Back from a maker of specialist outdoor machines who sells through dealers. He wants a radio-controlled, rubber-tracked robot chassis, sold bare: the dealers' customers put their own sprayers, tool boxes or sensors on top. About 100 a year.

**What it has to do**
- Carry 80 kg, spread over a flat top, with the load's centre up to 100 mm above it.
- Reach at least 3.5 km/h on the level.
- Climb and stand on a 25° bank fully loaded, with either end uphill.
- Clear 65 mm under the body, loaded, on level ground.
- Cross 35 mm stones and roots on level ground without a hard knock to the load.
- Work 1.5 hours on a charge in mixed use.

**Limits**
- It goes through garden gates and onto small trailers: no more than 850 mm wide, 1,100 mm long and 430 mm high to the load surface.
- No more than 135 kg without load.

**Fits with**
- The dealers stock one rubber track and want to keep it: 150 mm wide, 60 mm pitch, 36 links, with two rows of drive lugs 22 mm high inside. The rows lie between 13 and 48 mm either side of the track's middle.
- Their chargers are for 48 V lithium batteries.

**Surroundings**
Outdoors all year, in mud, grit and rain: IP54, -20 to 60 °C.

**Safety and service**
- It must stop and stay put, also on the bank, when the radio link drops, when power fails, or when somebody presses a stop button on the machine.
- A dead machine has to be pushed home by hand.
- Battery and electrics must be reachable without tools, under a cover that stays open by itself. Charging must not need that cover opened.
- A dealer changes a track with ordinary hand tools, without taking the running gear off the body.

**Design reasoning**

**What the bank asks for**

I take 110 kg for the vehicle, so 190 kg laden. On 25° the slope takes 190 × 9.81 × sin 25° = 788 N. With a tenth of the ground load for rolling in soft soil, 169 N, the tracks must pull about 960 N for as long as the climb lasts.

The other hard case is the same bank with the idlers downhill, when nearly all the weight moves to the last pair of wheel stations. On the level, the worst hit is one station driven to the end of its travel.

**A closed hull between two track frames**

Each track is 150 mm wide and runs 12 mm from the hull. A 440 mm hull makes 764 mm, or 765 over the outer wheel bolts. An open tube frame with separate boxes would be easier to reach into, but every box would need its own seal and cable glands. One folded hull of 1.9 mm DC01 keeps the electrics behind a single lid seal and two covers. At 100 a year it is laser cut, folded, welded and powder coated; press tools would not pay.

Two 31.75 × 2.5 mm tubes cross the hull, and each track frame is drawn onto their ends by two M16 studs. If one tube took a whole full-travel hit on the outer wheel alone, 1,940 N at 147 mm from the wall gives 285 N m. The first wheel then stands 139 mm beyond the front tube, which levers half as much force again onto it, 48 mm from the wall: 47 N m more. Over a section modulus of 1,560 mm³ that is 213 MPa, under the 235 MPa yield of S235 for a single hit; the welds' fatigue is to be worked out.

**Getting two drives into 436 mm**

Motors in line with the sprockets are the simplest layout. From the hull's middle to the drive's mounting flange there are 195 mm, and a 750 W servo motor with brake and encoder is 192 mm long. That leaves 3 mm for a reducer. So each motor lies along the hull and drives through a right-angle box.

The motor gives 2.4 N m. At 30:1 and 92 % that is 66 N m, and on the sprocket's 114.6 mm pitch radius it is 578 N a side, or 1,156 N in all, against 960 N. A worm box at a typical 75 % would give 942 N and fall short, so I choose a helical-hypoid unit. Its 130 N m rating covers the 115 N m peak. At 3,000 rpm the sprocket turns at 100 rpm, and 720 mm of track a turn makes 4.3 km/h.

The gearbox should not carry the track's pull. Two 6205 bearings, 50 mm apart, sit in a 6061 housing bolted through the wall. Peak pull plus preload is about 1,600 N, 45 mm outside the outer bearing, which therefore sees 1,600 × 95 / 50 = 3.0 kN; its dynamic rating is 14 kN. A 4.76 mm doubler backs the wall, and a tie tube joins the two doublers.

**A sprocket that lives in grit**

The sprocket is milled from one slice of cast nylon, with twelve pegs on each face. Steel pegs on a plate would be stronger, but they need screws and a coating that grit wears off. With the whole peak torque on one pair, each peg takes 615 N at 21.5 mm from the disc. A 24 mm peg with an 11 mm bore then bears about 10 MPa. Steel bushes take the clamp of the four M10 bolts, so the nylon does not creep under them.

**Springs stiff enough for the bank**

Rigid wheels would be lighter, but every stone would lift the hull. Each side has three arms with coil-over shocks. An arm swings 6° down and 31° up, which is 5 and 41 mm at the wheel.

The bank sets the rate. With all the ground load on the last two arms, each carries 845 N, and at full travel that needs 845 × 0.093 = 79 N m. The track, pulling with 780 N at 21° up to the idler, adds 280 × 0.093 = 26 N m. A soft 25 N/mm spring of the same length would give 56 N m and bottom out. The 81 N/mm spring gives 2,970 N × 0.061 m = 181 N m. The price is a firm ride: one wheel station at full travel pushes back with 1,940 N, about the whole laden weight.

Arm cheeks are 4.76 mm S355, welded to a boss that turns on lined bronze bushes and a steel sleeve. The shock's lower eye is tucked under the pivot, so that it stays above the rising track lugs at full travel.

**Wheels that let the track off**

Road wheels, return rollers and idlers run in pairs outside the lugs: 24 discs of turned nylon on 12 equal C45 axles. Each has one sealed 6004 bearing. An axle's inner bolt is tight on the axle's end and its outer bolt clamps the stack, so the outer wheel comes off alone.

The idlers sit on a sliding fork. A screw pushes it through a spring, which takes up slack as the arms rise, and the screw's tip backs the fork up against the drive's pull. The fork travels 17 mm each way.

**A lid that is also the load deck**

The seal and hinges must not carry the load. Three ribs under the lid land on rests welded to the hull's sides. Spread evenly, 785 N puts 262 N on each rib over about 372 mm: 12 N m, or 27 MPa. All of it in the middle of one rib would be near 160 MPa, so heavy equipment has to bridge at least two.

The lid weighs about 6.6 kg, a moment of 15 N m, against 16 N m from four 4 N m torque hinges. The margin is too thin to count on, so stronger hinges may be needed, and the load must come off before it opens. A thumb screw closes the right rear corner and a magnet the right front one.

On 25° the load pulls 785 × sin 25° = 332 N down the bank, which hinges and thumb screw should not have to hold. So four lashing eyes of 4.76 mm plate are welded to the hull: two on the nose edge, between the covers, and two on the rear wall, either side of the stop button. The two uphill straps share the pull, 166 N each. From the nose eyes a strap climbs the slope, and the lid's edge takes little of it. A low strap from the rear eyes bends over the lid's edge, 17 mm in front of the eye's hole and 40 mm above it: each eye then holds only 166 × 17 / 44 = 64 N of the pull, and the lid is left with about 204 N.

**Power, stopping and cables**

A 48 V, 30 Ah battery feeds a 60 A fuse, contactor, bus bar and two 30 A drivers. Main leads are 10 mm² and driver leads 6 mm². Power runs in the right duct and signals and brake leads in the left; no cable crosses a moving joint. A chopper and resistor take braking energy that a full or cold battery refuses.

The stop button opens the supply of contactor and brakes directly, whatever the controller does. The brakes close without power: 3.2 N m × 30 holds 838 N a side, 1,675 N in all, against 788 N. A latching hand release on each frees the vehicle for pushing. Left latched, it would leave a driven vehicle without brakes, so a switch on each breaks the stop button's circuit until it is reset, which keeps both contactor and brakes without power. Charging is through a socket in the sloped front panel.

**Building and servicing it**

Hull, frames and arms are welded and coated first. The drive units go in from inside; hubs and sprockets follow from outside. The track frames are built on the bench and slid onto their studs. With the tensioner run back, the track slides on from the side, then the six outer wheels follow, one M10 bolt each. Drivers and switch gear come in as plates already fitted out, then motors, covers, cables and battery, and last the lid.

**Check against the brief**

- Payload 80 kg: met on the level when spread over the ribs. The lid has no fixing points, so the customer has to strap or bolt the load on, and what it then pulls on hinges and thumb screw on the bank is to be tested. Straps to the four lashing eyes on the hull's nose and rear wall, clear of the tracks, come off by hand. From the nose they carry most of that pull past the lid; from the rear wall, with a low load, only about 128 of 332 N, and hinges and thumb screw may get the rest.
- Speed: met, 4.3 km/h.
- 25° bank: pull and holding met, also for a vehicle of 119 kg, which needs about 1,000 N; grip on wet ground is to be tested. With the idlers downhill I estimate that it tips at 30° with a flat load and at 26° with the load's centre 100 mm up. That is thin and to be tested; tall loads should go idlers uphill. One degree is too little, so I call the bank missed for a tall load with the idlers downhill: the third wheel stations must move toward the idlers, how far is to be worked out. None of the changes I ask for is in the model below yet, and each holds up its release, the one for heat unless the buyer settles on a lower limit.
- Clearance 65 mm: met, 77 mm nominal and an estimated 75 mm under the laden tail.
- 35 mm stones: missed with the sprockets leading. They are unsprung, and the track under them is only about 10 mm off the ground, so a stone there lifts the hull with a knock. They must sit at least 25 mm higher, which alters the track's loop and the drives' place in the hull. The motors have only 11 mm above them to the front cross tube, so that tube must move too. At the road wheels about 40 mm of travel is left when laden, but it takes some 1,750 N to push one station up by 35 mm, so the hull rises too; how hard that knocks the load is to be tested.
- 1.5 hours: to be tested. It holds up to a mean draw of 20 A; at the motors' rated 38 A the battery lasts about 47 minutes.
- Size: met, 976 × 765 mm and 387 mm to the deck; 993 mm long with the idlers run fully out.
- Mass 135 kg: met on estimate. A sum by groups comes nearer 119 kg than 110; weigh the first one.
- Track: met, its lugs run between the sprocket's disc, which ends 9 mm from the middle, and the wheels, which begin at 50 mm. 48 V charging: the dealers have yet to say whether their chargers have a plug for this socket and give no more than 10 A.
- IP54: to be tested, above all the lid seal, since the lid twists easily and its front corner must be pressed onto the magnet.
- -20 to 60 °C: missed at the top. On a long climb at 38 A the battery gives 1,824 W and the sprockets get 1,387 W. The 437 W lost inside warm the filter fan's 55 m³/h of air by about 27 K, and the battery's own protection will cut the load. Battery, motors and electronics must be rated for more than 60 + 27 = 87 °C, since sun on the hull and a dirty filter mat add an amount still to be measured, or the buyer has to say what lower limit will do. Running at -20 °C is to be tested, and a lithium battery has to be charged above freezing.
- Stopping and staying put: met for standing on the bank, but missed there for a tall load with the idlers downhill, which has only one degree in hand before it tips; to be tested for power loss and stop button on the level; missed for a sudden stop while driving down the bank with the idlers first. The brakes close at full torque, and with good grip the vehicle will tip: 1,675 N of braking on 1,689 N of ground load tips whatever would tip by itself below 45°. The brakes must be weaker but still hold the bank, and the wheel stations must be placed for such a stop. On the level the same braking with the idlers first, 1,675 N on 1,864 N, begins to tip whatever would tip by itself below 42°, so the weaker brakes must cure that too. Whether the vehicle drops back is to be tested, as are the stop on the bank and loss of radio with the firmware.
- Charging: met with the lid shut, as the socket is in the front panel.
- Access: met with the deck empty. The lid opens by hand to 100°, past upright, and stays there; whether the hinges also hold it half open is to be tested. A load that the customer has bolted on must come off first, which may take tools; one strapped to the hull needs none. The buyer has yet to say whether lifting off up to 80 kg will do; if not, battery and electrics need a door outside the deck.
- Pushing by hand: to be tested, since the released drives still drag.
- Track change: to be tested. The lugs reach 2 mm deeper than the valleys of the sprocket's disc, so the hull-side row has to be lifted across it with the slack that the tensioner gives.

Three more things stay open. One bearing a wheel leaves little resistance to tilting; the side load in a turn is to be worked out. The nylon pegs need a long run in grit. The wall round the drive may see some 130 MPa at peak pull, an estimate to be measured on the first hull. DC01 may yield at 140 MPa, so the doubler must grow unless a fatigue sum clears the wall.

design.py (build123d, millimetres) builds the pieces and their assembly, and ends with product, the parts list, where each made piece names the folder of its shop programs. Its other words: bodies: what moves as one, the first standing still; joins: how the copies of a body hold; joints: a tree, each at 0 in the pose drawn; stops: copies that meet at the end of a range; loops: pins that close a linkage; couples: gears, screws, belts and cables; followers: pushed along until they touch; rolls: how it runs on the floor; springs: their two ends; cables: drawn only; order: each copy with the way it comes from, and how far; show: about six seconds of the product at work; along: threaded on before the wire is fixed; bends: pressed aside as the other moves; carries: the load of its use; yearly: how many are made in a year; spec: the ratings, loads, sizes and flows of such a product; drives: what moves each axis; tools: tool points with their payload; tolerances: datums, sizes and fits that matter, by piece. Part 1 of 3:

FILE: design.py
"""Rubber-tracked robot chassis: a welded hull between two sprung track frames, one right-angle gearmotor a side."""
from collections import defaultdict
from functools import cache
from math import acos, atan2, cos, degrees, dist, hypot, pi, radians, sin, sqrt, tan

from build123d import *

# x runs from the sprocket axis toward the idlers. The panel end is called the front; -y is the right side for one who stands there.

# ---------------------------------------------------------------- stock and shop sizes
HULL_T, LID_T, RAIL_T, FRAME_T, PLATE_T, LEG_T = 1.9, 1.9, 1.52, 3.04, 4.76, 9.53
BEND_R, RELIEF, BREAK, BRUSHED = 3, 2.5, 0.5, 0.3
CLEAR = {3: 3.4, 4: 4.5, 5: 5.5, 6: 6.6, 8: 9, 10: 11, 16: 17}
CORE = {3: 2.5, 4: 3.3, 6: 5, 8: 6.8, 10: 8.5, 12: 10.2, 16: 14}
PITCH = {3: 0.5, 4: 0.7, 6: 1, 8: 1.25, 10: 1.5, 12: 1.75, 16: 2}
CLINCH = {5: (6.4, 8.7, 2), 6: (8.7, 11, 4)}  # shank, body, height
STANDOFF_D, STANDOFF_H = 4.2, 12

# ---------------------------------------------------------------- hull, lid and covers
HULL_W, FLOOR_Z, DECK_Z, REAR_X = 440, 77, 382, 800
NOSE_X, NOSE_Z, SLOPE, LEAN = -83, 257, 44, 5
RIM, HATCH_X = 20, 85
TAIL_Z, TAIL_SLOPE = 165, 35  # the floor rises with the tracks, so that they meet a step first
HULL_Y, INSIDE_Y, INSIDE_Z = HULL_W / 2, HULL_W / 2 - HULL_T, FLOOR_Z + HULL_T
BROW_X = NOSE_X + (DECK_Z - NOSE_Z) / tan(radians(SLOPE))
COVER_W, COVER_H, COVER_R, PANEL_AT, FRONT_AT = 400, 140, 25, 88, 91
COVER_SCREWS = [(u, v) for u in (-170, 0, 170) for v in (-60, 60)] + [(-188, 0), (188, 0)]
PORT_W, PORT_H, PORT_R = 350, 94, 20
GASKET_T, GASKET_GAP, SHIM_D = 3, 2, 12  # a shim ring at each screw leaves the foam two thirds of its thickness
KEY_U, GAUGE_U, GAUGE, GAUGE_BODY = -100, 100, (56, 28), (52, 24)
SOCKET_D, SOCKET_STUDS, SWITCH_D = 23, 44, 22
LID_X, SKIRT, LID_PLAY = 56, 22, 1
SEAL_W, SEAL_T, SEAL_R, SEAL_GAP = 10, 5.5, 3, 3.4
LID_Z = DECK_Z + SEAL_GAP + LID_T
LID_Y, LID_END = HULL_Y + LID_PLAY + LID_T, REAR_X + LID_PLAY + LID_T
RIB_XS, RIB_L, RIB_H, REST = (260, 430, 600), 384, 25, (60, 38, 45)  # the rests' width, reach and drop
HINGE_XS, HINGE_Y, HINGE_Z, LID_SWING = (140, 345, 515, 720), HULL_Y + 9, 364, 100
HINGE_STUD_X, HINGE_STUD_UP, HINGE_STUD_DOWN, LEAF_T = 18, 11, -18, 3
HANDLE_AT, HANDLE_W, HANDLE_LEG, HANDLE_D, HANDLE_WALL, HANDLE_R = (-140, 360), 110, 17, 9.525, 1.2, 19.05  # y, z
TAB_W, TAB_DROP = 134, 16  # the rear skirt is deeper under the handle
LATCH_Y, LATCH_Z, LATCH_W, LATCH_OUT, LATCH_REACH, LATCH_DROP, LATCH_HOLE = -180, 343, 30, 19, 30, 24, 8
LASH_FOOT, LASH_FOOT_R, LASH_OUT, LASH_R, LASH_HOLE = 12, 3, 20, 12, 12
NOSE_EYE_Y, REAR_EYE_AT = 150, (60, 347)  # between the covers; between filters and lid, clear of the stop button and the handle
CATCH, CATCH_AT = (10, 20, 3), (78, -180)  # on the deck strip, inside the seal
STOP_AT, AERIAL_AT, FAN_AT, OUTLET_AT = (0, 345), (202, 345), (130, 255), (-85, 255)  # y, z on the rear wall
FILTER_W, FILTER_CUT, FILTER_PROUD, FILTER_DEPTH, FAN = 148, 125, 6, 20, (120, 38)
AERIAL_D, PANEL_PLAY = 6.35, 0.3
CROSS_XS, CROSS_Z = (263, 537), 262
TUBE_D, TUBE_WALL, TUBE_PROUD, PLUG_D, PLUG_L = 31.75, 2.5, 6, 26.5, 20
CARRIER_THREAD, CARRIER_STUD, STUD_PROUD = 28, 130, 4
DOUBLER_X, DOUBLER_Z, DOUBLER_NOSE_Z, DOUBLER_CUT = 100, 288, 235, 20
TIE_AT, TIE_D, TIE_WALL = (56, 268), 25.4, 2  # x, z

# ---------------------------------------------------------------- track and wheels
TRACK_W, TRACK_GAP, BELT_T, TRACK_PITCH, LINKS = 150, 12, 11, 60, 36
TREAD_H, BAR_FOOT, BAR_TOP, CROSS_FOOT, CROSS_TOP = 15, (20, 149), (10, 110), (36, 40), (27, 29)
LUG_H, LUG_FOOT, LUG_TOP, LUG_Y, GROOVES = 22, (23, 35), (6, 29), 30.5, (21, 30, 39)
DIMPLE, BELT_SEAM = (9, 1), 1
LUG_PHASE = 165.5  # degrees round the sprocket from its first peg to a lug between two pegs
TRACK_Y = HULL_Y + TRACK_GAP + TRACK_W / 2
SAG_X, SAG_R, ARCH_X, ARCH_R = 70, 280, 131, 130  # the stiff belt bows to the floor beside the sprocket, and arches over the first roller
ROAD_D, ROLLER_D, IDLER_D = 126, 106, 166
ROAD_Z = TREAD_H + BELT_T + ROAD_D / 2
ROLLER_XS, ROLLER_Z = (121, 412), 264
IDLER_X, IDLER_Z = 735, ROLLER_Z + (ROLLER_D - IDLER_D) / 2
WHEEL_Y, WHEEL_W, WHEEL_EDGE, WHEEL_HUB_D, WHEEL_HUB_H = 50, 19, 2, 62, 4
WHEEL_BEARING, WHEEL_LIP, WHEEL_LIP_D = (20, 27, 42, 12), 4, 36  # 6004: bore, inner ring, outside, width
WHEEL_CLIP = (44.5, 1.85, 1.75, 36)  # DIN 472 42: groove, its width, ring, its bore
WHEEL_PRESS = 0.24  # in nylon that is conditioned before turning, so that it still grips at 60 C and after a wet season
BEARING_Y = WHEEL_Y + WHEEL_LIP
AXLE_D, AXLE_L, AXLE_HOLE, AXLE_THREAD = 20, 130, 20.3, 21
AXLE_KEYWAY, TONGUE_PLAY = (6.35, 2.5), 0.2  # width and depth
SPACER_D, SPACER_BORE = 25.4, 20.4
WASHER_D, WASHER_BORE, WASHER_T, WASHER_LAND_D, WASHER_LAND = 30, 10.5, 3, 26, 0.5

# ---------------------------------------------------------------- track frame, arms and tensioner
FRAME_W, FRAME_TOP, FRAME_LOW, FRAME_X0, FRAME_X1, EAR_R = 78, 286, 178, 103, 668, 37
FRAME_KNEE, FRAME_TOE_X, FRAME_HEEL_X, FRAME_NECK_X, FRAME_NOSE_R = 240, 110, 675, 700, 27
FRAME_BEVEL = 9  # the top starts this far back, clear of the lugs as they come over the first roller
WALL_Y = FRAME_W / 2 - FRAME_T
SLIP = 0.5  # what slides in between two coated walls is this much shorter than their gap, and its bolt draws them up
STUD_TUBE_D, STUD_SPIGOT_D, STUD_SPIGOT_L = 28.575, 21, 2.8
WINDOW_XS, WINDOW_Z, WINDOW_L, WINDOW_H, WINDOW_LEAN = (188, 428), 202, 95, 28, 25
PIVOT_XS, PIVOT_Z, BOLT_HOLE = (217, 417, 617), 177, 16.3
AXLE_AT = (-56, ROAD_Z - PIVOT_Z)  # from the pivot, as are the shock's eyes
UPPER_EYE = (-84, 13)
LOWER_EYE = (-6, -64)  # at full bump it stays above the lugs that rise from the third wheel to the idler
ARM_DROOP, ARM_SWING = -6, 31  # down and up from where the laden vehicle rides
CHEEK_GAP, CHEEK_R, CHEEK_AXLE_R, CHEEK_EYE_R, EYE_BOLT_HOLE = 50.8, 23, 17, 12, 8.3
CHEEK_END = (AXLE_AT[0] + 2, AXLE_AT[1] + 1)  # the centre of its round end, set back from the pegs that it passes at full bump
BOSS_D, BOSS_SEAT_D, BOSS_L = 36, 34, 67.9
BUSH = (25, 28, 21.5, 35, 1.5)  # bore, outside, length, flange, its thickness
SLEEVE_D, SLEEVE_BORE, SLEEVE_L = 24.95, 16.5, 2 * WALL_Y - SLIP
EYE_D, EYE_BORE, EYE_W, HAT_D, HAT_PIN_D, HAT_BORE, HAT_PLAY = 23, 16, 20, 20, 15.95, 8.2, 0.2
SPRING_D, SPRING_WIRE, SPRING_COILS, SPRING_FREE, SEAT_D, SEAT_T, UPPER_SEAT, LOWER_SEAT = 42, 6.5, 7, 85, 42, 3, 16, 15
SPRING_RATE = 81  # N/mm: with the idlers downhill, the third arms carry the laden vehicle and the tracks' pull
DAMPER_D, DAMPER_BORE, DAMPER_ROD, DAMPER_GUIDE = 22, 16, 8, 5
BUFFER_D, BUFFER_L, CUP_BORE, CUP_H = 16, 10, 18, 5
SLIDER_X, SLIDER_TRAVEL, GUIDE_W, GUIDE_H, GUIDE_PLAY, GUIDE_SCREWS = 618, 17, 14, 65.2, 0.4, 46
BLOCK_T, BLOCK_H, BLOCK_THREAD, LEG_R = 15.875, 62, 14, 22
NUT_PLATE_X, NUT_PLATE_R, NUT_PLATE_TAB, TENSION_L = 515, 15, 24, 120
TAKE_UP_D, TAKE_UP_WIRE, TAKE_UP_COILS, TAKE_UP_FREE, TAKE_UP_L = 23, 3.5, 7, 63, 44  # 29 N/mm and 560 N, or 300 N in the track

# ---------------------------------------------------------------- drive; lengths run outward from the face of the housing's flange
SPROCKET_Z, PEGS, PEG_CIRCLE, PEG_D, PEG_Y, PEG_PHASE = 145, 12, 187, 24, 45, -2
DISC_T, DISC_VALLEY_R, PILOT_D, PILOT_PLAY = 18, 14, 45, 0.04
PEG_BORE, PEG_ROOT_R = 11, 2.3
LIMITER_D, LIMITER_PLAY = 17, 0.05
CAP_D, CAP_T, CAP_CIRCLE, CAP_PHASE, CAP_PILOT, CAP_RECESS = 100, 10, 75, 55, 2, (38, 7.5)
HUB_D, HUB_T, HUB_NOSE_D, HUB_LEAD, HUB_PILOT = 94, 12, 40, 3, 15
SHAFT_D, SHAFT_SLIP_D, COLLAR_D, SHAFT_THREAD = 25, 24.98, 31, 21
DRIVE_BEARING, DRIVE_CLIP = (25, 33.6, 52, 15), (55, 2.15, 2, 44)  # 6205 and DIN 472 52
LIP_SEAL = (HUB_NOSE_D, 52, 7)
FLANGE_D, FLANGE_T, FLANGE_CIRCLE, BARREL_D, BARREL_L, BARREL_LIP_D = 122, 18, 106, 66, 68, 45
INNER_SEAT, OUTER_SEAT, END_PLAY = -8, 42, 0.2
KEY_W, KEY_H, KEY_DEPTH, KEYWAY_TOP = 8, 7, 4, 15.8  # DIN 6885 on 25
GEAR_KEY, HUB_KEY, SHAFT_START = (-62, 56), (78.5, 36), -105  # middle and length
GEAR_W, GEAR_CENTRES, GEAR_PILOT, GEAR_CIRCLE, GEAR_RATIO = 87, 50, (70, 2.5), 85, 30  # KM 050, which has the faces of an NMRV 050
GEAR_COUNTERBORE, PAPER_T = (14, 12), 0.5
MOTOR_X, MOTOR_W, MOTOR_PILOT, MOTOR_CIRCLE, MOTOR_SHAFT = 80, 80, (70, 3), 90, (19, 35)  # 80 mm servo frame
MOTOR_FLANGE, STATOR_L, BRAKE_L, ENCODER_L, MOTOR_PLUGS, MOTOR_PLUG_H = 8, 125, 40, 27, (105, 145, 178), 12
RELEASE_L = 50  # the brake's hand release
MOUNT_Y = INSIDE_Y - PLATE_T - PAPER_T
DISC_AT = TRACK_Y - DISC_T / 2 - MOUNT_Y
HUB_AT, HUB_END = OUTER_SEAT + DRIVE_BEARING[3], DISC_AT + HUB_PILOT
SHAFT_END = HUB_END - 1
GEAR_Y, MOTOR_Z = MOUNT_Y - FLANGE_T - GEAR_W / 2, SPROCKET_Z + GEAR_CENTRES

# ---------------------------------------------------------------- equipment on the rails
RAIL_W, RAIL_H, RAIL_Y, RAIL_X0, RAIL_X1 = 30, 15, 108, 85, 525
RAIL_Z, CROSS_RAIL_Z = INSIDE_Z + RAIL_H, 168
DRIVER_Z, SHELF_Z = RAIL_Z + PLATE_T, CROSS_RAIL_Z + PLATE_T
DRIVER_PLATE, DRIVER_PLATE_SCREWS = (88, 242, 118), (100, 230)  # from x, to x, half width
CONTROL_PLATE, CONTROL_PLATE_SCREWS = (560, 775, 173), (572, 762)
DRIVER, DRIVER_X, DRIVER_Y, DRIVER_SCREWS = (130, 97, 31), 165, 50, (70, 38)
DRIVER_PLUG_H, PHASE_PLUG_X, ENCODER_PLUG_X, SUPPLY_PLUG_X = 9, 20, 48, 73
BATTERY, BATTERY_X, PAD_T, PAD_GAP = (180, 300, 150), 400, 5, 3.5
BATTERY_PLUG_X, BATTERY_PLUG_Y, BATTERY_PLUG_H, BATTERY_POLES = 68, -70, 16, 16
TRAY_L, TRAY_H, TRAY_PLAY, STRAP_W, STRAP_SCREW = 234, 30, 1, 25, 106
BATTERY_Z = RAIL_Z + LID_T + PAD_GAP
FOOT_T = 3
EQUIPMENT = {"Fuse": (628, -155, 37), "Contactor": (712, -125, 32), "Bus bar": (650, -55, 46), "Converter": (700, 22, 44),
             "Precharge relay": (622, -108, 28), "Brake chopper": (620, 52, 28)}  # x, y, screws
MODULE, RESISTOR, RESISTOR_X, RESISTOR_SCREWS = (46, 44, 30), (60, 190, 30), 640, 102
BOARD, BOARD_AT, BOARD_SCREWS = (100, 70, 1.6), (640, 115), (45, 30)
BOARD_PLUGS = {"supply": (30, -27), "stop": (12, -27), "coil": (-6, -27), "brake R": (-20, -27), "brake L": (-32, -27),
               "driver R": (-28, 28), "driver L": (-10, 28), "radio": (28, 28), "precharge": (-43, -8), "fan": (43, -12)}
RECEIVER, RECEIVER_AT = (47, 26, 15), (735, 145)
DUCT, DUCT_Y, DUCT_WALL = (220, 46, 50), 186, 1.5
CLIP_XS, CLIP_Z, CLIP_REACH = (110, 340, 570), 300, 7
PLUG_H, LOOP_Z, CABLE_BEND = 7, 286, 4  # the board's sockets, the top of the heavy leads, a cable's bend radius in diameters
TRANSMITTER_AT, TRANSMITTER_TURN = (458, -70), -4

# ---------------------------------------------------------------- worked-out places
PANEL = Plane((NOSE_X + PANEL_AT * cos(radians(SLOPE)), 0, NOSE_Z + PANEL_AT * sin(radians(SLOPE))), (0, -1, 0), (-sin(radians(SLOPE)), 0, cos(radians(SLOPE))))
FRONT = Plane((NOSE_X + FRONT_AT * sin(radians(LEAN)), 0, NOSE_Z - FRONT_AT * cos(radians(LEAN))), (0, -1, 0), (-cos(radians(LEAN)), 0, -sin(radians(LEAN))))
UP = (Align.CENTER, Align.CENTER, Align.MIN)


def polar(r, angle):
    return r * cos(radians(angle)), r * sin(radians(angle))


def ring(circle, count, phase=0):
    return [polar(circle / 2, phase + 360 * k / count) for k in range(count)]


def corners(x, y):
    return [(a * x, b * y) for a, b in ((1, 1), (-1, 1), (-1, -1), (1, -1))]


def front_x(z):
    return NOSE_X + (NOSE_Z - z) * tan(radians(LEAN))


def tail_x(z):
    return REAR_X - (TAIL_Z - z) / tan(radians(TAIL_SLOPE))


SHOCK_L = dist(UPPER_EYE, LOWER_EYE)
DROOP, BUMP = (SHOCK_L - dist(UPPER_EYE, polar(hypot(*LOWER_EYE), degrees(atan2(LOWER_EYE[1], LOWER_EYE[0])) - swing)) for swing in (ARM_DROOP, ARM_SWING))
DAMPER_L, SPRING_L = SHOCK_L - LOWER_SEAT - CUP_H - BUMP, SHOCK_L - LOWER_SEAT - UPPER_SEAT
RESISTOR_HOLES = [(RESISTOR_X, side * RESISTOR_SCREWS) for side in (-1, 1)]
RAIL_NUTS = (*DRIVER_PLATE_SCREWS, BATTERY_X - STRAP_SCREW, BATTERY_X + STRAP_SCREW)
DRIVER_HOLES = [(DRIVER_X + x, side * DRIVER_Y + y) for side in (-1, 1) for x, y in corners(*DRIVER_SCREWS)]
EQUIPMENT_HOLES = [(x + way * half, y) for x, y, half in EQUIPMENT.values() for way in (-1, 1)]
BOARD_HOLES = [(BOARD_AT[0] + x, BOARD_AT[1] + y) for x, y in corners(*BOARD_SCREWS)]
PEG_HOLES, CAP_HOLES = ring(PEG_CIRCLE, PEGS), ring(CAP_CIRCLE, 4, CAP_PHASE - PEG_PHASE)
FLANGE_HOLES, GEAR_HOLES, MOTOR_HOLES = ring(FLANGE_CIRCLE, 6), ring(GEAR_CIRCLE, 4, 45), ring(MOTOR_CIRCLE, 4, 45)


# ================================================================ features
def rod(d, z0, z1, at=((0, 0),), mode=Mode.ADD):
    with Locations(*[(x, y, z0) for x, y in at]):
        Cylinder(d / 2, z1 - z0, align=UP, mode=mode)


def bore(d, z0, z1, at=((0, 0),)):
    rod(d, z0, z1, at, Mode.SUBTRACT)


def block(x0, x1, y0, y1, z0, z1, mode=Mode.ADD):
    with Locations(((x0 + x1) / 2, (y0 + y1) / 2, (z0 + z1) / 2)):
        Box(abs(x1 - x0), abs(y1 - y0), abs(z1 - z0), mode=mode)


def holes(plane, d, at, reach=10):
    """Holes square to a plane, through the sheet that lies on it."""
    with Locations(*[plane.location * Pos(u, v) for u, v in at]):
        Cylinder(d / 2, 2 * reach, mode=Mode.SUBTRACT)


def drill_depth(d, thread):
    return thread + 3 * PITCH[d]


def blind_thread(d, thread, mouth):
    """A tapped hole that runs from a location along its -z, with the drill's run-out and point."""
    core, deep = CORE[d] / 2, drill_depth(d, thread)
    with BuildSketch(Plane.XZ, mode=Mode.PRIVATE) as half:
        Polygon((0, 0), (0, -deep - core / tan(radians(59))), (core, -deep), (core, -thread), (d / 2, -thread), (d / 2, 0), align=None)
    hole = revolve(half.sketch, Axis.Z, mode=Mode.PRIVATE)
    add(mouth * hole, mode=Mode.SUBTRACT)


def axle_hole():
    """Its tongue lies in the axle's keyway, and holds the axle while either bolt is turned."""
    width, depth = AXLE_KEYWAY
    with BuildSketch(mode=Mode.PRIVATE) as hole:
        Circle(AXLE_HOLE / 2)
        with Locations((-AXLE_D / 2, 0)):
            Rectangle(2 * (depth - TONGUE_PLAY), width - 2 * TONGUE_PLAY, mode=Mode.SUBTRACT)
        fillet(hole.vertices().filter_by(lambda v: v.X < 0), 2 * TONGUE_PLAY)
    return hole.sketch


def rims(p, *which):
    """The circular edges of the given diameters and heights, about the piece's axis."""
    circles = [e for e in p.edges().filter_by(GeomType.CIRCLE) if hypot(e.arc_center.X, e.arc_center.Y) < 1e-4]
    return [e for e in circles if any(abs(2 * e.radius - d) < 1e-3 and abs(e.arc_center.Z - z) < 1e-3 for d, z in which)]


def nearest(sketch, *points):
    return [sketch.vertices().sort_by_distance((*point, 0))[0] for point in points]


def bent_section(line, t, plane):
    """The section of a bent sheet: line is one face, and the metal lies to its left."""
    ways = [(Vector(b) - Vector(a)).normalized() for a, b in zip(line, line[1:])]
    lefts = [Vector(-w.Y, w.X) for w in (ways[0], *ways, ways[-1])]
    other = [tuple(Vector(point) + (a + b) * (t / (1 + a.dot(b))))[:2] for point, a, b in zip(line, lefts, lefts[1:])]
    with BuildSketch(plane, mode=Mode.PRIVATE) as section:
        Polygon(*line, *other[::-1], align=None)
        for k in range(1, len(line) - 1):
            inside, outside = (other[k], line[k]) if ways[k - 1].cross(ways[k]).Z > 0 else (line[k], other[k])
            fillet(nearest(section, inside), BEND_R)
            fillet(nearest(section, outside), BEND_R + t)
    return section.sketch


def brush(p, t, edge, where=lambda at: True):
    """Breaks the cut edges of a sheet on both sides, but for its round holes. With no edge it stays as the laser leaves it."""
    cuts = p.faces().filter_by(lambda f: any(abs(e.length - t) < 1e-3 for e in f.edges()) and 2 * f.area / f.outer_wire().length < t)
    skin = [e for f in p.faces() if f not in cuts for e in f.edges() if not e.is_closed]
    if edge:
        chamfer([e for e in cuts.edges() if e in skin and where(e.center())], edge)


def wrap(circles):
    """A taut line round circles (x, y, r), counterclockwise: for each the angles at which it arrives and leaves."""
    leaves = [degrees(atan2(b[1] - a[1], b[0] - a[0]) - acos((a[2] - b[2]) / dist(a[:2], b[:2]))) for a, b in zip(circles, circles[1:] + circles[:1])]
    return [(circle, leaves[k - 1], leaves[k - 1] + (leaves[k] - leaves[k - 1]) % 360) for k, circle in enumerate(circles)]


def wrapped(circles, grow=0):
    """That line as a wire, grown outward."""
    arcs = [[Vector(x, y) + Vector(polar(r + grow, a)) for a in (start, (start + end) / 2, end)] for (x, y, r), start, end in wrap(circles)]
    return Wire([edge for a, b in zip(arcs, arcs[1:] + arcs[:1]) for edge in (Edge.make_three_point_arc(*a), Edge.make_line(a[2], b[0]))])


# ================================================================ hull
def make_tub(edge=BRUSHED):
    """Floor and sides from one blank, with a rim turned in for the lid's seal."""
    low, out = FLOOR_Z + BEND_R + HULL_T, BEND_R + HULL_T
    walls = [(-HULL_Y, DECK_Z), (-HULL_Y, FLOOR_Z), (HULL_Y, FLOOR_Z), (HULL_Y, DECK_Z)]
    with BuildPart() as profile:
        with BuildSketch(Plane.XZ) as side:
            Polygon((front_x(low), FLOOR_Z), (tail_x(low), FLOOR_Z), (tail_x(low), low), (REAR_X, TAIL_Z), (REAR_X, DECK_Z),
                    (BROW_X, DECK_Z), (NOSE_X, NOSE_Z), (front_x(low), low), align=None)
            fillet(nearest(side, (NOSE_X, NOSE_Z), (BROW_X, DECK_Z), (REAR_X, DECK_Z), (REAR_X, TAIL_Z)), out)
        extrude(amount=HULL_Y, both=True)
        if edge:  # the outer edges of sides and floor; the inner ones lie in the welds
            chamfer(profile.faces().filter_by(Plane.XZ).edges() + profile.edges().filter_by(Axis.Y).group_by(Axis.Z)[0], edge)
    with BuildPart() as p:
        extrude(bent_section(walls, HULL_T, Plane.YZ.offset(NOSE_X)), REAR_X - NOSE_X)
        add(profile.part, mode=Mode.INTERSECT)
        block(HATCH_X, REAR_X - RIM, -HULL_W, HULL_W, DECK_Z - out - RELIEF, DECK_Z, Mode.SUBTRACT)
        rim = bent_section([(RIM - HULL_Y, DECK_Z), (-HULL_Y, DECK_Z), (-HULL_Y, DECK_Z - RIM)], HULL_T, Plane.YZ.offset(HATCH_X + RELIEF))
        mirror(extrude(rim, REAR_X - RIM - HATCH_X - 2 * RELIEF), Plane.XZ)
        holes(Plane.XZ, BARREL_D + PANEL_PLAY, [(0, SPROCKET_Z)], HULL_W)
        holes(Plane.XZ, CLEAR[8], [(x, SPROCKET_Z + z) for x, z in FLANGE_HOLES], HULL_W)
        holes(Plane.XZ, TUBE_D + PANEL_PLAY, [(x, CROSS_Z) for x in CROSS_XS], HULL_W)
        holes(Plane.XZ.offset(-HULL_Y), 4, [(x + way * HINGE_STUD_X, HINGE_Z + HINGE_STUD_DOWN) for x in HINGE_XS for way in (-1, 1)])
        holes(Plane.XY.offset(FLOOR_Z), 4, RESISTOR_HOLES)
        brush(p, HULL_T, edge, lambda at: at.Z > low and abs(at.Y) < INSIDE_Y - RIM / 2)  # the rims
    return p.part


def low_corners(p):
    """The two short edges at the foot of an end wall."""
    return p.edges().filter_by(lambda e: abs(e.length - HULL_T) < 1e-3).sort_by(Axis.Z)[:2]


def make_nose():
    """The front wall, the slope and the deck strip, with a port behind each cover."""
    with BuildPart() as p:
        line = [(HATCH_X, DECK_Z), (BROW_X, DECK_Z), (NOSE_X, NOSE_Z), (front_x(INSIDE_Z), INSIDE_Z)]
        extrude(bent_section(line, HULL_T, Plane.XZ), INSIDE_Y, both=True)
        chamfer(low_corners(p), BEND_R)
        for plane in (PANEL, FRONT):
            with BuildSketch(plane):
                RectangleRounded(PORT_W, PORT_H, PORT_R)
                with Locations(*COVER_SCREWS):
                    Circle(CLINCH[6][0] / 2)
            extrude(amount=-HULL_T, mode=Mode.SUBTRACT)
        holes(Plane.XY.offset(DECK_Z), CLEAR[3], [CATCH_AT])
    return p.part


def make_rear_wall():
    with BuildPart() as p:
        line = [(tail_x(INSIDE_Z), INSIDE_Z), (REAR_X, TAIL_Z), (REAR_X, DECK_Z), (REAR_X - RIM, DECK_Z)]
        extrude(bent_section(line, HULL_T, Plane.XZ), INSIDE_Y, both=True)
        chamfer(low_corners(p), 1.5 * BEND_R)
        for at, d in ((STOP_AT, SWITCH_D), (AERIAL_AT, AERIAL_D)):
            holes(Plane.YZ.offset(REAR_X), d + PANEL_PLAY, [at])
        with BuildSketch(Plane.YZ.offset(REAR_X)):
            with Locations(FAN_AT, OUTLET_AT):
                RectangleRounded(FILTER_CUT + PANEL_PLAY, FILTER_CUT + PANEL_PLAY, 2)
        extrude(amount=-HULL_T, mode=Mode.SUBTRACT)
    return p.part


def make_latch_bracket():
    """Welded to the rear wall: the thumb screw draws the lid's lug down onto it."""
    with BuildPart() as p:
        extrude(bent_section([(LATCH_REACH, 0), (0, 0), (0, -LATCH_DROP)], FRAME_T, Plane.XZ), LATCH_W / 2, both=True)
        holes(Plane.XY, LATCH_HOLE, [(LATCH_OUT, 0)])
    return p.part


def lashing_eye(a, b):
    """Stands on edge on the hull, which fills the angle from a to b about the eye's root; a strap's hook goes into it."""
    middle = (a + b) / 2
    eye = polar(LASH_OUT, middle + 180)
    with BuildPart() as p:
        with BuildSketch():
            add(Face(wrapped([(*polar(LASH_FOOT, b), LASH_FOOT_R), (*eye, LASH_R), (*polar(LASH_FOOT, a), LASH_FOOT_R)])))
            Polygon((0, 0), *[polar(40, angle) for angle in (a, middle, b)], align=None, mode=Mode.SUBTRACT)
        extrude(amount=PLATE_T)
        bore(LASH_HOLE, 0, PLATE_T, [eye])
    return p.part


def make_nose_eye():
    """It sits astride the bend between front wall and slope."""
    return lashing_eye(LEAN - 90, SLOPE)


def make_rear_eye():
    return lashing_eye(90, 270)


def make_doubler():
    """The drive hangs on it. The floor, the nose and the tie tube carry its edges."""
    low, top = INSIDE_Z + BEND_R + 1, TIE_AT[0] - 2 * DOUBLER_CUT
    with BuildPart() as p:
        with BuildSketch() as outline:
            Polygon((front_x(low) + HULL_T + 1, low), (DOUBLER_X, low), (DOUBLER_X, DOUBLER_Z - DOUBLER_CUT), (DOUBLER_X - DOUBLER_CUT, DOUBLER_Z),
                    (top, DOUBLER_Z), (front_x(DOUBLER_NOSE_Z) + HULL_T + 1, DOUBLER_NOSE_Z), align=None)
            fillet(outline.vertices(), 5)
        extrude(amount=PLATE_T)
        bore(BARREL_D + PANEL_PLAY, 0, PLATE_T, [(0, SPROCKET_Z)])
        bore(CLEAR[8], 0, PLATE_T, [(x, SPROCKET_Z + z) for x, z in FLANGE_HOLES])
        bore(TIE_D + PANEL_PLAY, 0, PLATE_T, [TIE_AT])
    return p.part


TIE_L = 2 * (INSIDE_Y - 1)


def make_tie_tube():
    """From doubler to doubler, above the gearboxes."""
    with BuildPart() as p:
        Cylinder(TIE_D / 2, TIE_L)
        Hole(TIE_D / 2 - TIE_WALL)
    return p.part


def rail_section(height):
    return bent_section([(RAIL_W / 2, -height), (RAIL_W / 2, 0), (-RAIL_W / 2, 0), (-RAIL_W / 2, -height)], RAIL_T, Plane.YZ)


def make_floor_rail():
    with BuildPart() as p:
        extrude(rail_section(RAIL_H), RAIL_X1 - RAIL_X0)
        holes(Plane.XY, CLINCH[5][0], [(x - RAIL_X0, 0) for x in RAIL_NUTS])
    return p.part


def make_cross_rail():
    """From wall to wall; two carry the control plate above the rising floor."""
    with BuildPart() as p:
        extrude(rail_section(RAIL_H), INSIDE_Y, both=True)
        holes(Plane.XY, CLINCH[5][0], ring(2 * RAIL_Y, 2))
    return p.part


def make_lid_rib():
    with BuildPart() as p:
        extrude(rail_section(RIB_H), RIB_L / 2, both=True)
    return p.part


def make_rib_rest():
    """Welded to the side wall: the lid's ribs land on it, which takes the payload off the seal and the hinges."""
    width, reach, drop = REST
    with BuildPart() as p:
        extrude(bent_section([(0, -drop), (0, 0), (-reach, 0)], FRAME_T, Plane.YZ), width / 2, both=True)
    return p.part


def make_cross_tube():
    with BuildPart() as p:
        Cylinder(TUBE_D / 2, HULL_W + 2 * TUBE_PROUD)
        Hole(TUBE_D / 2 - TUBE_WALL)
    return p.part


CARRIER_L = TRACK_Y - FRAME_W / 2 - HULL_Y - TUBE_PROUD


def make_carrier():
    """Welded into a cross tube's end; the track frame is drawn against its face."""
    with BuildPart() as p:
        rod(TUBE_D, 0, CARRIER_L)
        rod(PLUG_D, -PLUG_L, 0)
        chamfer(rims(p, (TUBE_D, CARRIER_L), (PLUG_D, -PLUG_L)), 2 * BREAK)
        blind_thread(16, CARRIER_THREAD, Pos(0, 0, CARRIER_L))
    return p.part


def make_lid(edge=BRUSHED):
    low, out = LID_Z - SKIRT, BEND_R + LID_T
    with BuildPart() as p:
        extrude(bent_section([(LID_Y, low), (LID_Y, LID_Z), (-LID_Y, LID_Z), (-LID_Y, low)], LID_T, Plane.YZ.offset(LID_X)), LID_END - out - LID_X)
        extrude(bent_section([(LID_END, low), (LID_END, LID_Z), (REAR_X - RIM, LID_Z)], LID_T, Plane.XZ), LID_Y - out, both=True)
        for side in (-1, 1):  # the skirts close at the rear corners
            block(LID_END - out, LID_END, side * (LID_Y - LID_T), side * LID_Y, low, LID_Z - out - BREAK)
            block(LID_END - LID_T, LID_END, side * (LID_Y - out), side * (LID_Y - LID_T - BREAK), low, LID_Z - out - BREAK)
        with BuildSketch(Plane.YZ.offset(LID_END)):  # tab for the handle
            with Locations((HANDLE_AT[0], low)):
                RectangleRounded(TAB_W, 2 * TAB_DROP, 5)
        extrude(amount=-LID_T)
        lug = [(REAR_X + LATCH_REACH, LATCH_Z + LID_T), (LID_END, LATCH_Z + LID_T), (LID_END, low)]  # for the thumb screw
        extrude(bent_section(lug, LID_T, Plane.XZ.offset(-LATCH_Y)), LATCH_W / 2, both=True)
        holes(Plane.XY.offset(LATCH_Z), CLINCH[6][0], [(REAR_X + LATCH_OUT, LATCH_Y)], LID_T)
        holes(Plane.XZ.offset(-LID_Y), 4, [(x + way * HINGE_STUD_X, HINGE_Z + HINGE_STUD_UP) for x in HINGE_XS for way in (-1, 1)], LID_T)
        brush(p, LID_T, edge, lambda at: at.X < REAR_X - RIM or at.Z < LID_Z - out - 2 * BREAK)  # not in the reliefs of the rear corners
    return p.part


def make_lid_handle():
    """A bow for the whole hand, near the lid's free edge."""
    half, reach = HANDLE_W / 2, HANDLE_LEG + HANDLE_R
    with BuildPart() as p:
        with BuildLine():
            FilletPolyline((0, -half), (reach, -half), (reach, half), (0, half), radius=HANDLE_R)
        with BuildSketch(Plane.YZ):
            with Locations((-half, 0)):
                Circle(HANDLE_D / 2)
                Circle(HANDLE_D / 2 - HANDLE_WALL, mode=Mode.SUBTRACT)
        sweep()
    return p.part


SEAL_EDGE = BEND_R + HULL_T
SEAL_X0, SEAL_X1 = LID_X + SEAL_EDGE, REAR_X - SEAL_EDGE


def make_lid_seal():
    """A soft D section, squeezed until the lid's ribs lie on their rests. Its hollow is left out"""
    with BuildPart() as p:
        with BuildSketch():
            RectangleRounded(SEAL_X1 - SEAL_X0, HULL_W - 2 * SEAL_EDGE, 1.5 * SEAL_W)
            RectangleRounded(SEAL_X1 - SEAL_X0 - 2 * SEAL_W, HULL_W - 2 * SEAL_EDGE - 2 * SEAL_W, SEAL_W / 2, mode=Mode.SUBTRACT)
        extrude(amount=SEAL_T)
        fillet(p.faces().sort_by(Axis.Z)[-1].edges(), SEAL_R)
    return p.part


def cover_outline(inset=0):
    with BuildSketch(mode=Mode.PRIVATE) as outline:
        RectangleRounded(COVER_W - 2 * inset, COVER_H - 2 * inset, COVER_R - inset)
        with Locations(*COVER_SCREWS):
            Circle(CLEAR[6] / 2, mode=Mode.SUBTRACT)
    return outline.sketch


def make_front_cover(edge=BRUSHED):
    with BuildPart() as p:
        extrude(cover_outline(), LID_T)
        brush(p, LID_T, edge)
    return p.part


def make_control_panel(edge=BRUSHED):
    with BuildPart() as p:
        extrude(cover_outline(), LID_T)
        brush(p, LID_T, edge)
        holes(Plane.XY, SWITCH_D + PANEL_PLAY, [(KEY_U, 0)])
        holes(Plane.XY, SOCKET_D, [(0, 0)])
        holes(Plane.XY, 3, ring(SOCKET_STUDS, 2))
        with Locations((GAUGE_U, 0)):
            Box(GAUGE_BODY[0] + PANEL_PLAY, GAUGE_BODY[1] + PANEL_PLAY, 4 * LID_T, mode=Mode.SUBTRACT)
    return p.part


def make_cover_gasket():
    with BuildPart() as p:
        extrude(cover_outline(inset=1), GASKET_T)
        with BuildSketch():
            RectangleRounded(PORT_W, PORT_H, PORT_R)
        extrude(amount=GASKET_T, mode=Mode.SUBTRACT)
        bore(SHIM_D, 0, GASKET_T, COVER_SCREWS)
    return p.part


# ================================================================ track frame
def make_right_frame_half(edge=BRUSHED):  # the channel is too deep for the brake in one piece
    """One wall of the frame's channel and half of its top; two halves are welded along the middle."""
    bend_z, nose_x = FRAME_TOP - BEND_R - FRAME_T, IDLER_X + SLIDER_TRAVEL
    high, low, top_x = IDLER_Z + FRAME_NOSE_R, IDLER_Z - FRAME_NOSE_R, FRAME_X0 + FRAME_BEVEL
    with BuildPart() as p:
        with BuildSketch(Plane.XZ.offset(WALL_Y)) as wall:
            Polygon((top_x, bend_z), (top_x, bend_z - RELIEF), (FRAME_X0, bend_z - RELIEF - FRAME_BEVEL), (FRAME_X0, FRAME_KNEE), (FRAME_TOE_X, FRAME_LOW),
                    (FRAME_HEEL_X, FRAME_LOW), (FRAME_NECK_X, low), (nose_x, low), (nose_x, high), (FRAME_NECK_X, high), (FRAME_X1, bend_z - RELIEF),
                    (FRAME_X1, bend_z), align=None)
            with Locations(*[(x, PIVOT_Z) for x in PIVOT_XS]):
                Circle(EAR_R)
            with Locations((nose_x, IDLER_Z)):
                Circle(FRAME_NOSE_R)
            fillet(nearest(wall, *[(x + way * EAR_R, FRAME_LOW) for x in PIVOT_XS for way in (-1, 1)]), 6)
            fillet(nearest(wall, (FRAME_TOE_X, FRAME_LOW), (FRAME_HEEL_X, FRAME_LOW), (FRAME_NECK_X, low), (FRAME_NECK_X, high)), 10)
        extrude(amount=FRAME_T)
        extrude(bent_section([(0, FRAME_TOP), (-FRAME_W / 2, FRAME_TOP), (-FRAME_W / 2, FRAME_KNEE)], FRAME_T, Plane.YZ.offset(top_x)), FRAME_X1 - top_x)
        with Locations((NUT_PLATE_X, 0, FRAME_TOP)):  # notch for the nut plate's tab
            Box(LEG_T + PANEL_PLAY, NUT_PLATE_TAB + PANEL_PLAY, 2 * FRAME_T, mode=Mode.SUBTRACT)
        with BuildSketch(Plane.XZ.offset(WALL_Y)) as windows:
            with Locations(*[(x, WINDOW_Z) for x in WINDOW_XS]):
                Polygon((0, 0), (WINDOW_L, 0), (WINDOW_L + WINDOW_LEAN, WINDOW_H), (WINDOW_LEAN, WINDOW_H), align=None)
            fillet(windows.vertices(), 1)
            with Locations((SLIDER_X, IDLER_Z)):
                Rectangle(GUIDE_W + 2 * SLIDER_TRAVEL, GUIDE_H + 2 * GUIDE_PLAY)
            with Locations((IDLER_X, IDLER_Z)):
                SlotCenterToCenter(2 * SLIDER_TRAVEL + 2, SPACER_D + 2 * GUIDE_PLAY)
            with Locations(*[(x, ROLLER_Z) for x in ROLLER_XS]):
                add(axle_hole())
        extrude(amount=FRAME_T, mode=Mode.SUBTRACT)
        face = Plane.XZ.offset(FRAME_W / 2)
        holes(face, BOLT_HOLE, [(x, PIVOT_Z) for x in PIVOT_XS])
        holes(face, STUD_SPIGOT_D + PANEL_PLAY, [(x, CROSS_Z) for x in CROSS_XS])
        holes(face, EYE_BOLT_HOLE, [(x + UPPER_EYE[0], PIVOT_Z + UPPER_EYE[1]) for x in PIVOT_XS])
        brush(p, FRAME_T, edge)
    return p.part


def make_left_frame_half(edge=BRUSHED):
    with BuildPart() as p:
        add(make_right_frame_half(edge))
        mirror(about=Plane.XZ, mode=Mode.REPLACE)
    return p.part


def make_nut_plate():
    """Hangs by its tab in the frame's top and is welded to both walls; the tension screw runs in it, along z."""
    top, half, tab, corner = FRAME_TOP - FRAME_T - IDLER_Z, WALL_Y - PANEL_PLAY / 2, NUT_PLATE_TAB / 2, BEND_R + 1
    side = [(half, 0), (half, top - corner), (half - corner, top), (tab, top), (tab, top + FRAME_T)]
    with BuildPart() as p:
        with BuildSketch() as outline:
            Polygon(*side, *[(-x, y) for x, y in side[::-1]], align=None)
            Circle(NUT_PLATE_R)
            fillet(nearest(outline, *ring(2 * NUT_PLATE_R, 2)), 5)
        extrude(amount=LEG_T)
        bore(12, 0, LEG_T)
    return p.part


def make_stud_tube():
    """Its spigots line the frame's halves up and its shoulders set their gap; a mounting stud passes through it."""
    end = WALL_Y + STUD_SPIGOT_L
    with BuildPart() as p:
        Cylinder(STUD_SPIGOT_D / 2, 2 * end)
        Cylinder(STUD_TUBE_D / 2, 2 * WALL_Y)
        Hole(CLEAR[16] / 2)
        chamfer(rims(p, *[(d, z) for d in (STUD_SPIGOT_D, CLEAR[16]) for z in (-end, end)]), BREAK)
    return p.part


def make_idler_spring():
    with BuildPart() as p:
        rod(TAKE_UP_D, 0, TAKE_UP_L)
        bore(TAKE_UP_D - 2 * TAKE_UP_WIRE, 0, TAKE_UP_L)
    return p.part


def make_slider_block():
    """It ties the two fork legs together. The idler spring sits on it, round the head of a bolt that is the tension screw's anvil."""
    with BuildPart() as p:
        Box(BLOCK_T, CHEEK_GAP, BLOCK_H)
        holes(Plane.YZ, 8, [(0, 0)])
        for side in (-1, 1):
            for z in (-GUIDE_SCREWS / 2, GUIDE_SCREWS / 2):
                blind_thread(6, BLOCK_THREAD, Location((0, side * CHEEK_GAP / 2, z), (-90 * side, 0, 0)))
    return p.part


def make_fork_leg():
    reach, round_r = IDLER_X - SLIDER_X, BLOCK_T / 2 + 2
    with BuildPart() as p:
        with BuildSketch():
            add(Face(wrapped([(0, -GUIDE_SCREWS / 2, round_r), (reach, 0, LEG_R), (0, GUIDE_SCREWS / 2, round_r)])))
            with Locations((reach, 0)):
                add(axle_hole(), mode=Mode.SUBTRACT)
        extrude(amount=LEG_T)
        bore(CLEAR[6], 0, LEG_T, ring(GUIDE_SCREWS, 2, 90))
    return p.part


def make_guide():
    """Runs in the frame's window: it keeps the fork level and ends its travel."""
    with BuildPart() as p:
        with BuildSketch():
            RectangleRounded(GUIDE_W, GUIDE_H, 1)
        extrude(amount=PLATE_T)
        bore(CLEAR[6], 0, PLATE_T, ring(GUIDE_SCREWS, 2, 90))
    return p.part


# ================================================================ suspension and wheels
def make_arm_cheek():
    with BuildPart() as p:
        with BuildSketch():
            add(Face(wrapped([(0, 0, CHEEK_R), (*CHEEK_END, CHEEK_AXLE_R), (*LOWER_EYE, CHEEK_EYE_R)])))
            with Locations(AXLE_AT):
                add(axle_hole(), mode=Mode.SUBTRACT)
        extrude(amount=PLATE_T)
        bore(BOSS_SEAT_D + PANEL_PLAY, 0, PLATE_T)
        bore(EYE_BOLT_HOLE, 0, PLATE_T, [LOWER_EYE])
    return p.part


def arm_boss(inside):
    with BuildPart() as p:
        Cylinder(BOSS_SEAT_D / 2, BOSS_L)
        Cylinder(BOSS_D / 2, CHEEK_GAP)
        Hole(inside / 2)
        ends = (-BOSS_L / 2, BOSS_L / 2)
        chamfer(rims(p, *[(BOSS_SEAT_D, z) for z in ends]), BREAK)
        chamfer(rims(p, *[(inside, z) for z in ends]), BREAK + (BUSH[1] - inside) / 2)
    return p.part


def make_arm_boss():
    return arm_boss(BUSH[1])


def tube(d, inside, length, edge=0.3):
    with BuildPart() as p:
        rod(d, 0, length)
        bore(inside, 0, length)
        chamfer(p.edges().filter_by(GeomType.CIRCLE), edge)
    return p.part


def make_sleeve():
    """The arm turns on it. Its M16 bolt, at 100 N m, clamps it between the frame's walls."""
    return tube(SLEEVE_D, SLEEVE_BORE, SLEEVE_L)


def make_middle_spacer():
    return tube(SPACER_D, SPACER_BORE, CHEEK_GAP - SLIP)


def make_frame_spacer():
    return tube(SPACER_D, SPACER_BORE, 2 * WALL_Y - SLIP)


def make_road_wheel_spacer():
    return tube(SPACER_D, SPACER_BORE, BEARING_Y - CHEEK_GAP / 2 - PLATE_T)


def make_roller_spacer():
    return tube(SPACER_D, SPACER_BORE, BEARING_Y - FRAME_W / 2)


def make_idler_spacer():
    return tube(SPACER_D, SPACER_BORE, BEARING_Y - CHEEK_GAP / 2 - LEG_T)


def eye_bush(length):
    """Two meet inside a shock's eye, and the bolt, at 25 N m, clamps them: the eye turns on their pins."""
    with BuildPart() as p:
        rod(HAT_PIN_D, 0, length)
        rod(HAT_D, EYE_W / 2 + HAT_PLAY, length)
        bore(HAT_BORE, 0, length)
        chamfer(rims(p, (HAT_PIN_D, 0), (HAT_D, length)), 0.3)
    return p.part


def make_upper_eye_bush():
    return eye_bush(WALL_Y - SLIP / 2)


def make_lower_eye_bush():
    return eye_bush((CHEEK_GAP - SLIP) / 2)


def make_axle():
    with BuildPart() as p:
        Cylinder(AXLE_D / 2, AXLE_L)
        chamfer(p.edges().filter_by(GeomType.CIRCLE), 2 * BREAK)
        for turn in (0, 180):
            blind_thread(10, AXLE_THREAD, Rot(turn, 0, 0) * Pos(0, 0, AXLE_L / 2))
        width, depth = AXLE_KEYWAY
        block(-AXLE_D, depth - AXLE_D / 2, -width / 2, width / 2, -AXLE_L, AXLE_L, Mode.SUBTRACT)
    return p.part


def make_wheel_washer():
    """Its land bears on the inner ring alone."""
    with BuildPart() as p:
        rod(WASHER_LAND_D, 0, WASHER_LAND)
        rod(WASHER_D, WASHER_LAND, WASHER_T)
        bore(WASHER_BORE, 0, WASHER_T)
        chamfer(rims(p, (WASHER_D, WASHER_T)), BREAK)
    return p.part


WHEEL_SEAT_D, WHEEL_TOP, WHEEL_GROOVE = WHEEL_BEARING[2] - WHEEL_PRESS, WHEEL_W + WHEEL_HUB_H, WHEEL_LIP + WHEEL_BEARING[3]


def wheel(d):
    with BuildPart() as p:
        rod(d, 0, WHEEL_W)
        rod(WHEEL_HUB_D, WHEEL_W, WHEEL_TOP)
        fillet(rims(p, (d, 0), (d, WHEEL_W), (WHEEL_HUB_D, WHEEL_TOP)), WHEEL_EDGE)
        fillet(rims(p, (WHEEL_HUB_D, WHEEL_W)), WHEEL_EDGE / 2)
        bore(WHEEL_LIP_D, 0, WHEEL_LIP)
        bore(WHEEL_SEAT_D, WHEEL_LIP, WHEEL_TOP)
        bore(WHEEL_CLIP[0], WHEEL_GROOVE, WHEEL_GROOVE + WHEEL_CLIP[1])
        chamfer(rims(p, (WHEEL_SEAT_D, WHEEL_TOP)), 2 * BREAK)
    return p.part


def make_road_wheel():
    return wheel(ROAD_D)


def make_return_roller():
    return wheel(ROLLER_D)


def make_idler():
    return wheel(IDLER_D)

# ================================================================ drive
def make_bearing_housing():
    """Its barrel passes out through the hull; the gearbox is centred in its back."""
    back, seal = -FLANGE_T, BARREL_L - LIP_SEAL[2]
    with BuildPart() as p:
        rod(FLANGE_D, back, 0)
        rod(BARREL_D, 0, BARREL_L)
        bore(GEAR_PILOT[0] + PILOT_PLAY, back, back + GEAR_PILOT[1] + BREAK)
        bore(DRIVE_BEARING[2], back, HUB_AT)
        bore(BARREL_LIP_D, HUB_AT, seal)
        bore(LIP_SEAL[1], seal, BARREL_L)
        chamfer(rims(p, (BARREL_D, BARREL_L), (FLANGE_D, 0), (FLANGE_D, back)), 2 * BREAK)
        chamfer(rims(p, (LIP_SEAL[1], BARREL_L), (GEAR_PILOT[0] + PILOT_PLAY, back), (DRIVE_BEARING[2], back + GEAR_PILOT[1] + BREAK)), BREAK)
        bore(DRIVE_CLIP[0], INNER_SEAT - END_PLAY - DRIVE_CLIP[1], INNER_SEAT - END_PLAY)
        bore(8, back, 0, FLANGE_HOLES)
        bore(CLEAR[8], back, 0, GEAR_HOLES)
        bore(GEAR_COUNTERBORE[0], -GEAR_COUNTERBORE[1], 0, GEAR_HOLES)
    return p.part


def make_flange_gasket():
    with BuildPart() as p:
        rod(FLANGE_D, 0, PAPER_T)
        bore(BARREL_D + PANEL_PLAY, 0, PAPER_T)
        bore(CLEAR[8], 0, PAPER_T, FLANGE_HOLES)
    return p.part


def make_drive_shaft():
    with BuildPart() as p:
        rod(SHAFT_SLIP_D, SHAFT_START, SHAFT_END)
        rod(SHAFT_D, INNER_SEAT - 2, HUB_AT - BREAK)
        rod(COLLAR_D, INNER_SEAT + DRIVE_BEARING[3], OUTER_SEAT)
        chamfer(rims(p, (SHAFT_SLIP_D, SHAFT_START), (SHAFT_SLIP_D, SHAFT_END)), 2 * BREAK)
        with BuildSketch(Plane.YZ.offset(SHAFT_D / 2 - KEY_DEPTH)):
            for middle, length in (GEAR_KEY, HUB_KEY):
                with Locations((0, middle)):
                    SlotOverall(length, KEY_W, rotation=90)
        extrude(amount=KEY_H, mode=Mode.SUBTRACT)
        blind_thread(10, SHAFT_THREAD, Pos(0, 0, SHAFT_END))
    return p.part


def make_hub():
    """Keyed to the shaft; its nose clamps the outer bearing and runs in the lip seal."""
    pilot = PILOT_D - PILOT_PLAY
    with BuildPart() as p:
        rod(HUB_NOSE_D, HUB_AT, DISC_AT)
        rod(HUB_D, DISC_AT - HUB_T, DISC_AT)
        rod(pilot, DISC_AT, HUB_END)
        bore(SHAFT_D, HUB_AT, HUB_END)
        chamfer(rims(p, (HUB_NOSE_D, HUB_AT)), HUB_LEAD)  # leads into the seal, and bears on the inner ring alone
        chamfer(rims(p, (HUB_D, DISC_AT - HUB_T), (HUB_D, DISC_AT), (pilot, HUB_END), (SHAFT_D, HUB_AT)), BREAK)
        block(0, KEYWAY_TOP, -KEY_W / 2, KEY_W / 2, HUB_AT, HUB_END, Mode.SUBTRACT)
        bore(10, DISC_AT - HUB_T, DISC_AT, CAP_HOLES)
    return p.part


PEG_L = PEG_Y - DISC_T / 2


def sprocket_outline():
    """A lobe under each peg, and a valley between two."""
    half = radians(180 / PEGS)
    valley = PEG_CIRCLE / 2 * cos(half) + sqrt((PEG_D / 2 + DISC_VALLEY_R) ** 2 - (PEG_CIRCLE / 2 * sin(half)) ** 2)
    lobes, valleys = [Vector(at) for at in PEG_HOLES], [Vector(at) for at in ring(2 * valley, PEGS, 180 / PEGS)]
    with BuildSketch(mode=Mode.PRIVATE) as outline:
        with BuildLine():
            for k, lobe in enumerate(lobes):
                ahead = lobes[(k + 1) % PEGS]
                start, end, meets = (a + (b - a).normalized() * PEG_D / 2 for a, b in ((lobe, valleys[k - 1]), (lobe, valleys[k]), (ahead, valleys[k])))
                ThreePointArc(start, lobe + lobe.normalized() * PEG_D / 2, end)
                ThreePointArc(end, valleys[k] - valleys[k].normalized() * DISC_VALLEY_R, meets)
        make_face()
    return outline.sketch


def make_sprocket_disc():
    """Disc and hollow pegs are one piece of cast nylon, like the wheels: it has no coat for grit to wear through, and no peg to work loose."""
    back, front = -PEG_L, DISC_T + PEG_L
    with BuildPart(mode=Mode.PRIVATE) as peg:
        rod(PEG_D, back, front)
        rod(PEG_D + 3 * PEG_ROOT_R, 0, DISC_T)
        fillet(rims(peg, (PEG_D, 0), (PEG_D, DISC_T)), PEG_ROOT_R)
        chamfer(rims(peg, (PEG_D, back), (PEG_D, front)), 2 * BREAK)
        bore(PEG_BORE, back, front)
        chamfer(rims(peg, (PEG_BORE, back), (PEG_BORE, front)), BREAK)
    with BuildPart() as p:
        rod(PEG_CIRCLE, 0, DISC_T)
        bore(PEG_D, 0, DISC_T, PEG_HOLES)
        with PolarLocations(PEG_CIRCLE / 2, PEGS):
            add(peg.part)
        extrude(sprocket_outline(), 2 * PEG_Y, both=True, mode=Mode.INTERSECT)
        bore(PILOT_D, 0, DISC_T)
        bore(LIMITER_D, 0, DISC_T, CAP_HOLES)
        chamfer(p.edges().filter_by(GeomType.CIRCLE).filter_by(lambda e: round(2 * e.radius, 2) in (PILOT_D, LIMITER_D)), BREAK)
    return p.part


def make_sprocket_bush():
    """A cap bolt, at 35 N m, clamps it between hub and cap, so that the nylon round it takes the torque and none of the bolt's pull."""
    return tube(LIMITER_D - LIMITER_PLAY, CLEAR[10], DISC_T)


def make_hub_cap():
    pilot = PILOT_D - PILOT_PLAY
    with BuildPart() as p:
        rod(CAP_D, 0, CAP_T)
        rod(pilot, -CAP_PILOT, 0)
        bore(CAP_RECESS[0], -CAP_PILOT, CAP_RECESS[1])  # room for the shaft's end bolt
        chamfer(rims(p, (CAP_D, 0), (CAP_D, CAP_T), (pilot, -CAP_PILOT)), BREAK)
        bore(CLEAR[10], 0, CAP_T, CAP_HOLES)
    return p.part


# ================================================================ mounts and board
def shelf(size, screws):
    x0, x1, half = size
    with BuildSketch(mode=Mode.PRIVATE) as outline:
        with Locations(((x0 + x1) / 2, 0)):
            RectangleRounded(x1 - x0, 2 * half, 5)
        with Locations(*[(x, side * RAIL_Y) for x in screws for side in (-1, 1)]):
            Circle(CLEAR[5] / 2, mode=Mode.SUBTRACT)
    return outline.sketch


def make_driver_plate():
    with BuildPart() as p:
        extrude(shelf(DRIVER_PLATE, DRIVER_PLATE_SCREWS), PLATE_T)
        bore(4, 0, PLATE_T, DRIVER_HOLES)
    return p.part


def make_control_plate():
    with BuildPart() as p:
        extrude(shelf(CONTROL_PLATE, CONTROL_PLATE_SCREWS), PLATE_T)
        bore(4, 0, PLATE_T, EQUIPMENT_HOLES)
        bore(STANDOFF_D, 0, PLATE_T, BOARD_HOLES)
    return p.part


def make_battery_tray():
    half = BATTERY[1] / 2 + TRAY_PLAY + LID_T
    with BuildPart() as p:
        extrude(bent_section([(-half, TRAY_H), (-half, 0), (half, 0), (half, TRAY_H)], LID_T, Plane.YZ), TRAY_L / 2, both=True)
        bore(CLEAR[5], 0, LID_T, corners(STRAP_SCREW, RAIL_Y))
    return p.part


def make_battery_strap():
    half, top = BATTERY[0] / 2 + TRAY_PLAY, PAD_GAP + BATTERY[2]
    with BuildPart() as p:
        line = [(-TRAY_L / 2, 0), (-half, 0), (-half, top), (half, top), (half, 0), (TRAY_L / 2, 0)]
        extrude(bent_section(line, LID_T, Plane.XZ), STRAP_W / 2, both=True)
        bore(CLEAR[5], 0, LID_T, ring(2 * STRAP_SCREW, 2))
    return p.part


def make_battery_pad():
    with BuildPart() as p:
        with BuildSketch():
            RectangleRounded(BATTERY[0] - 10, BATTERY[1] - 10, 10)
        extrude(amount=PAD_T)
    return p.part


def make_controller_board():
    """Mixes the radio's channels for the two drivers, and switches the contactor and the brakes."""
    with BuildPart() as p:
        with BuildSketch():
            RectangleRounded(*BOARD[:2], 3)
        extrude(amount=BOARD[2])
        bore(3.2, 0, BOARD[2], corners(*BOARD_SCREWS))
    return p.part


# ================================================================ bought: track
PEG_TIP_R = (PEG_CIRCLE + PEG_D) / 2
CORD = PEGS * TRACK_PITCH / (2 * pi) - PEG_TIP_R  # from the belt's inner face to its cords
TRACK_WHEELS = [(0, SPROCKET_Z, PEG_TIP_R), (SAG_X, TREAD_H + BELT_T + SAG_R, SAG_R), (PIVOT_XS[-1] + AXLE_AT[0], ROAD_Z, ROAD_D / 2),
                (IDLER_X, IDLER_Z, IDLER_D / 2), (ARCH_X, ROLLER_Z + ROLLER_D / 2 - ARCH_R, ARCH_R)]
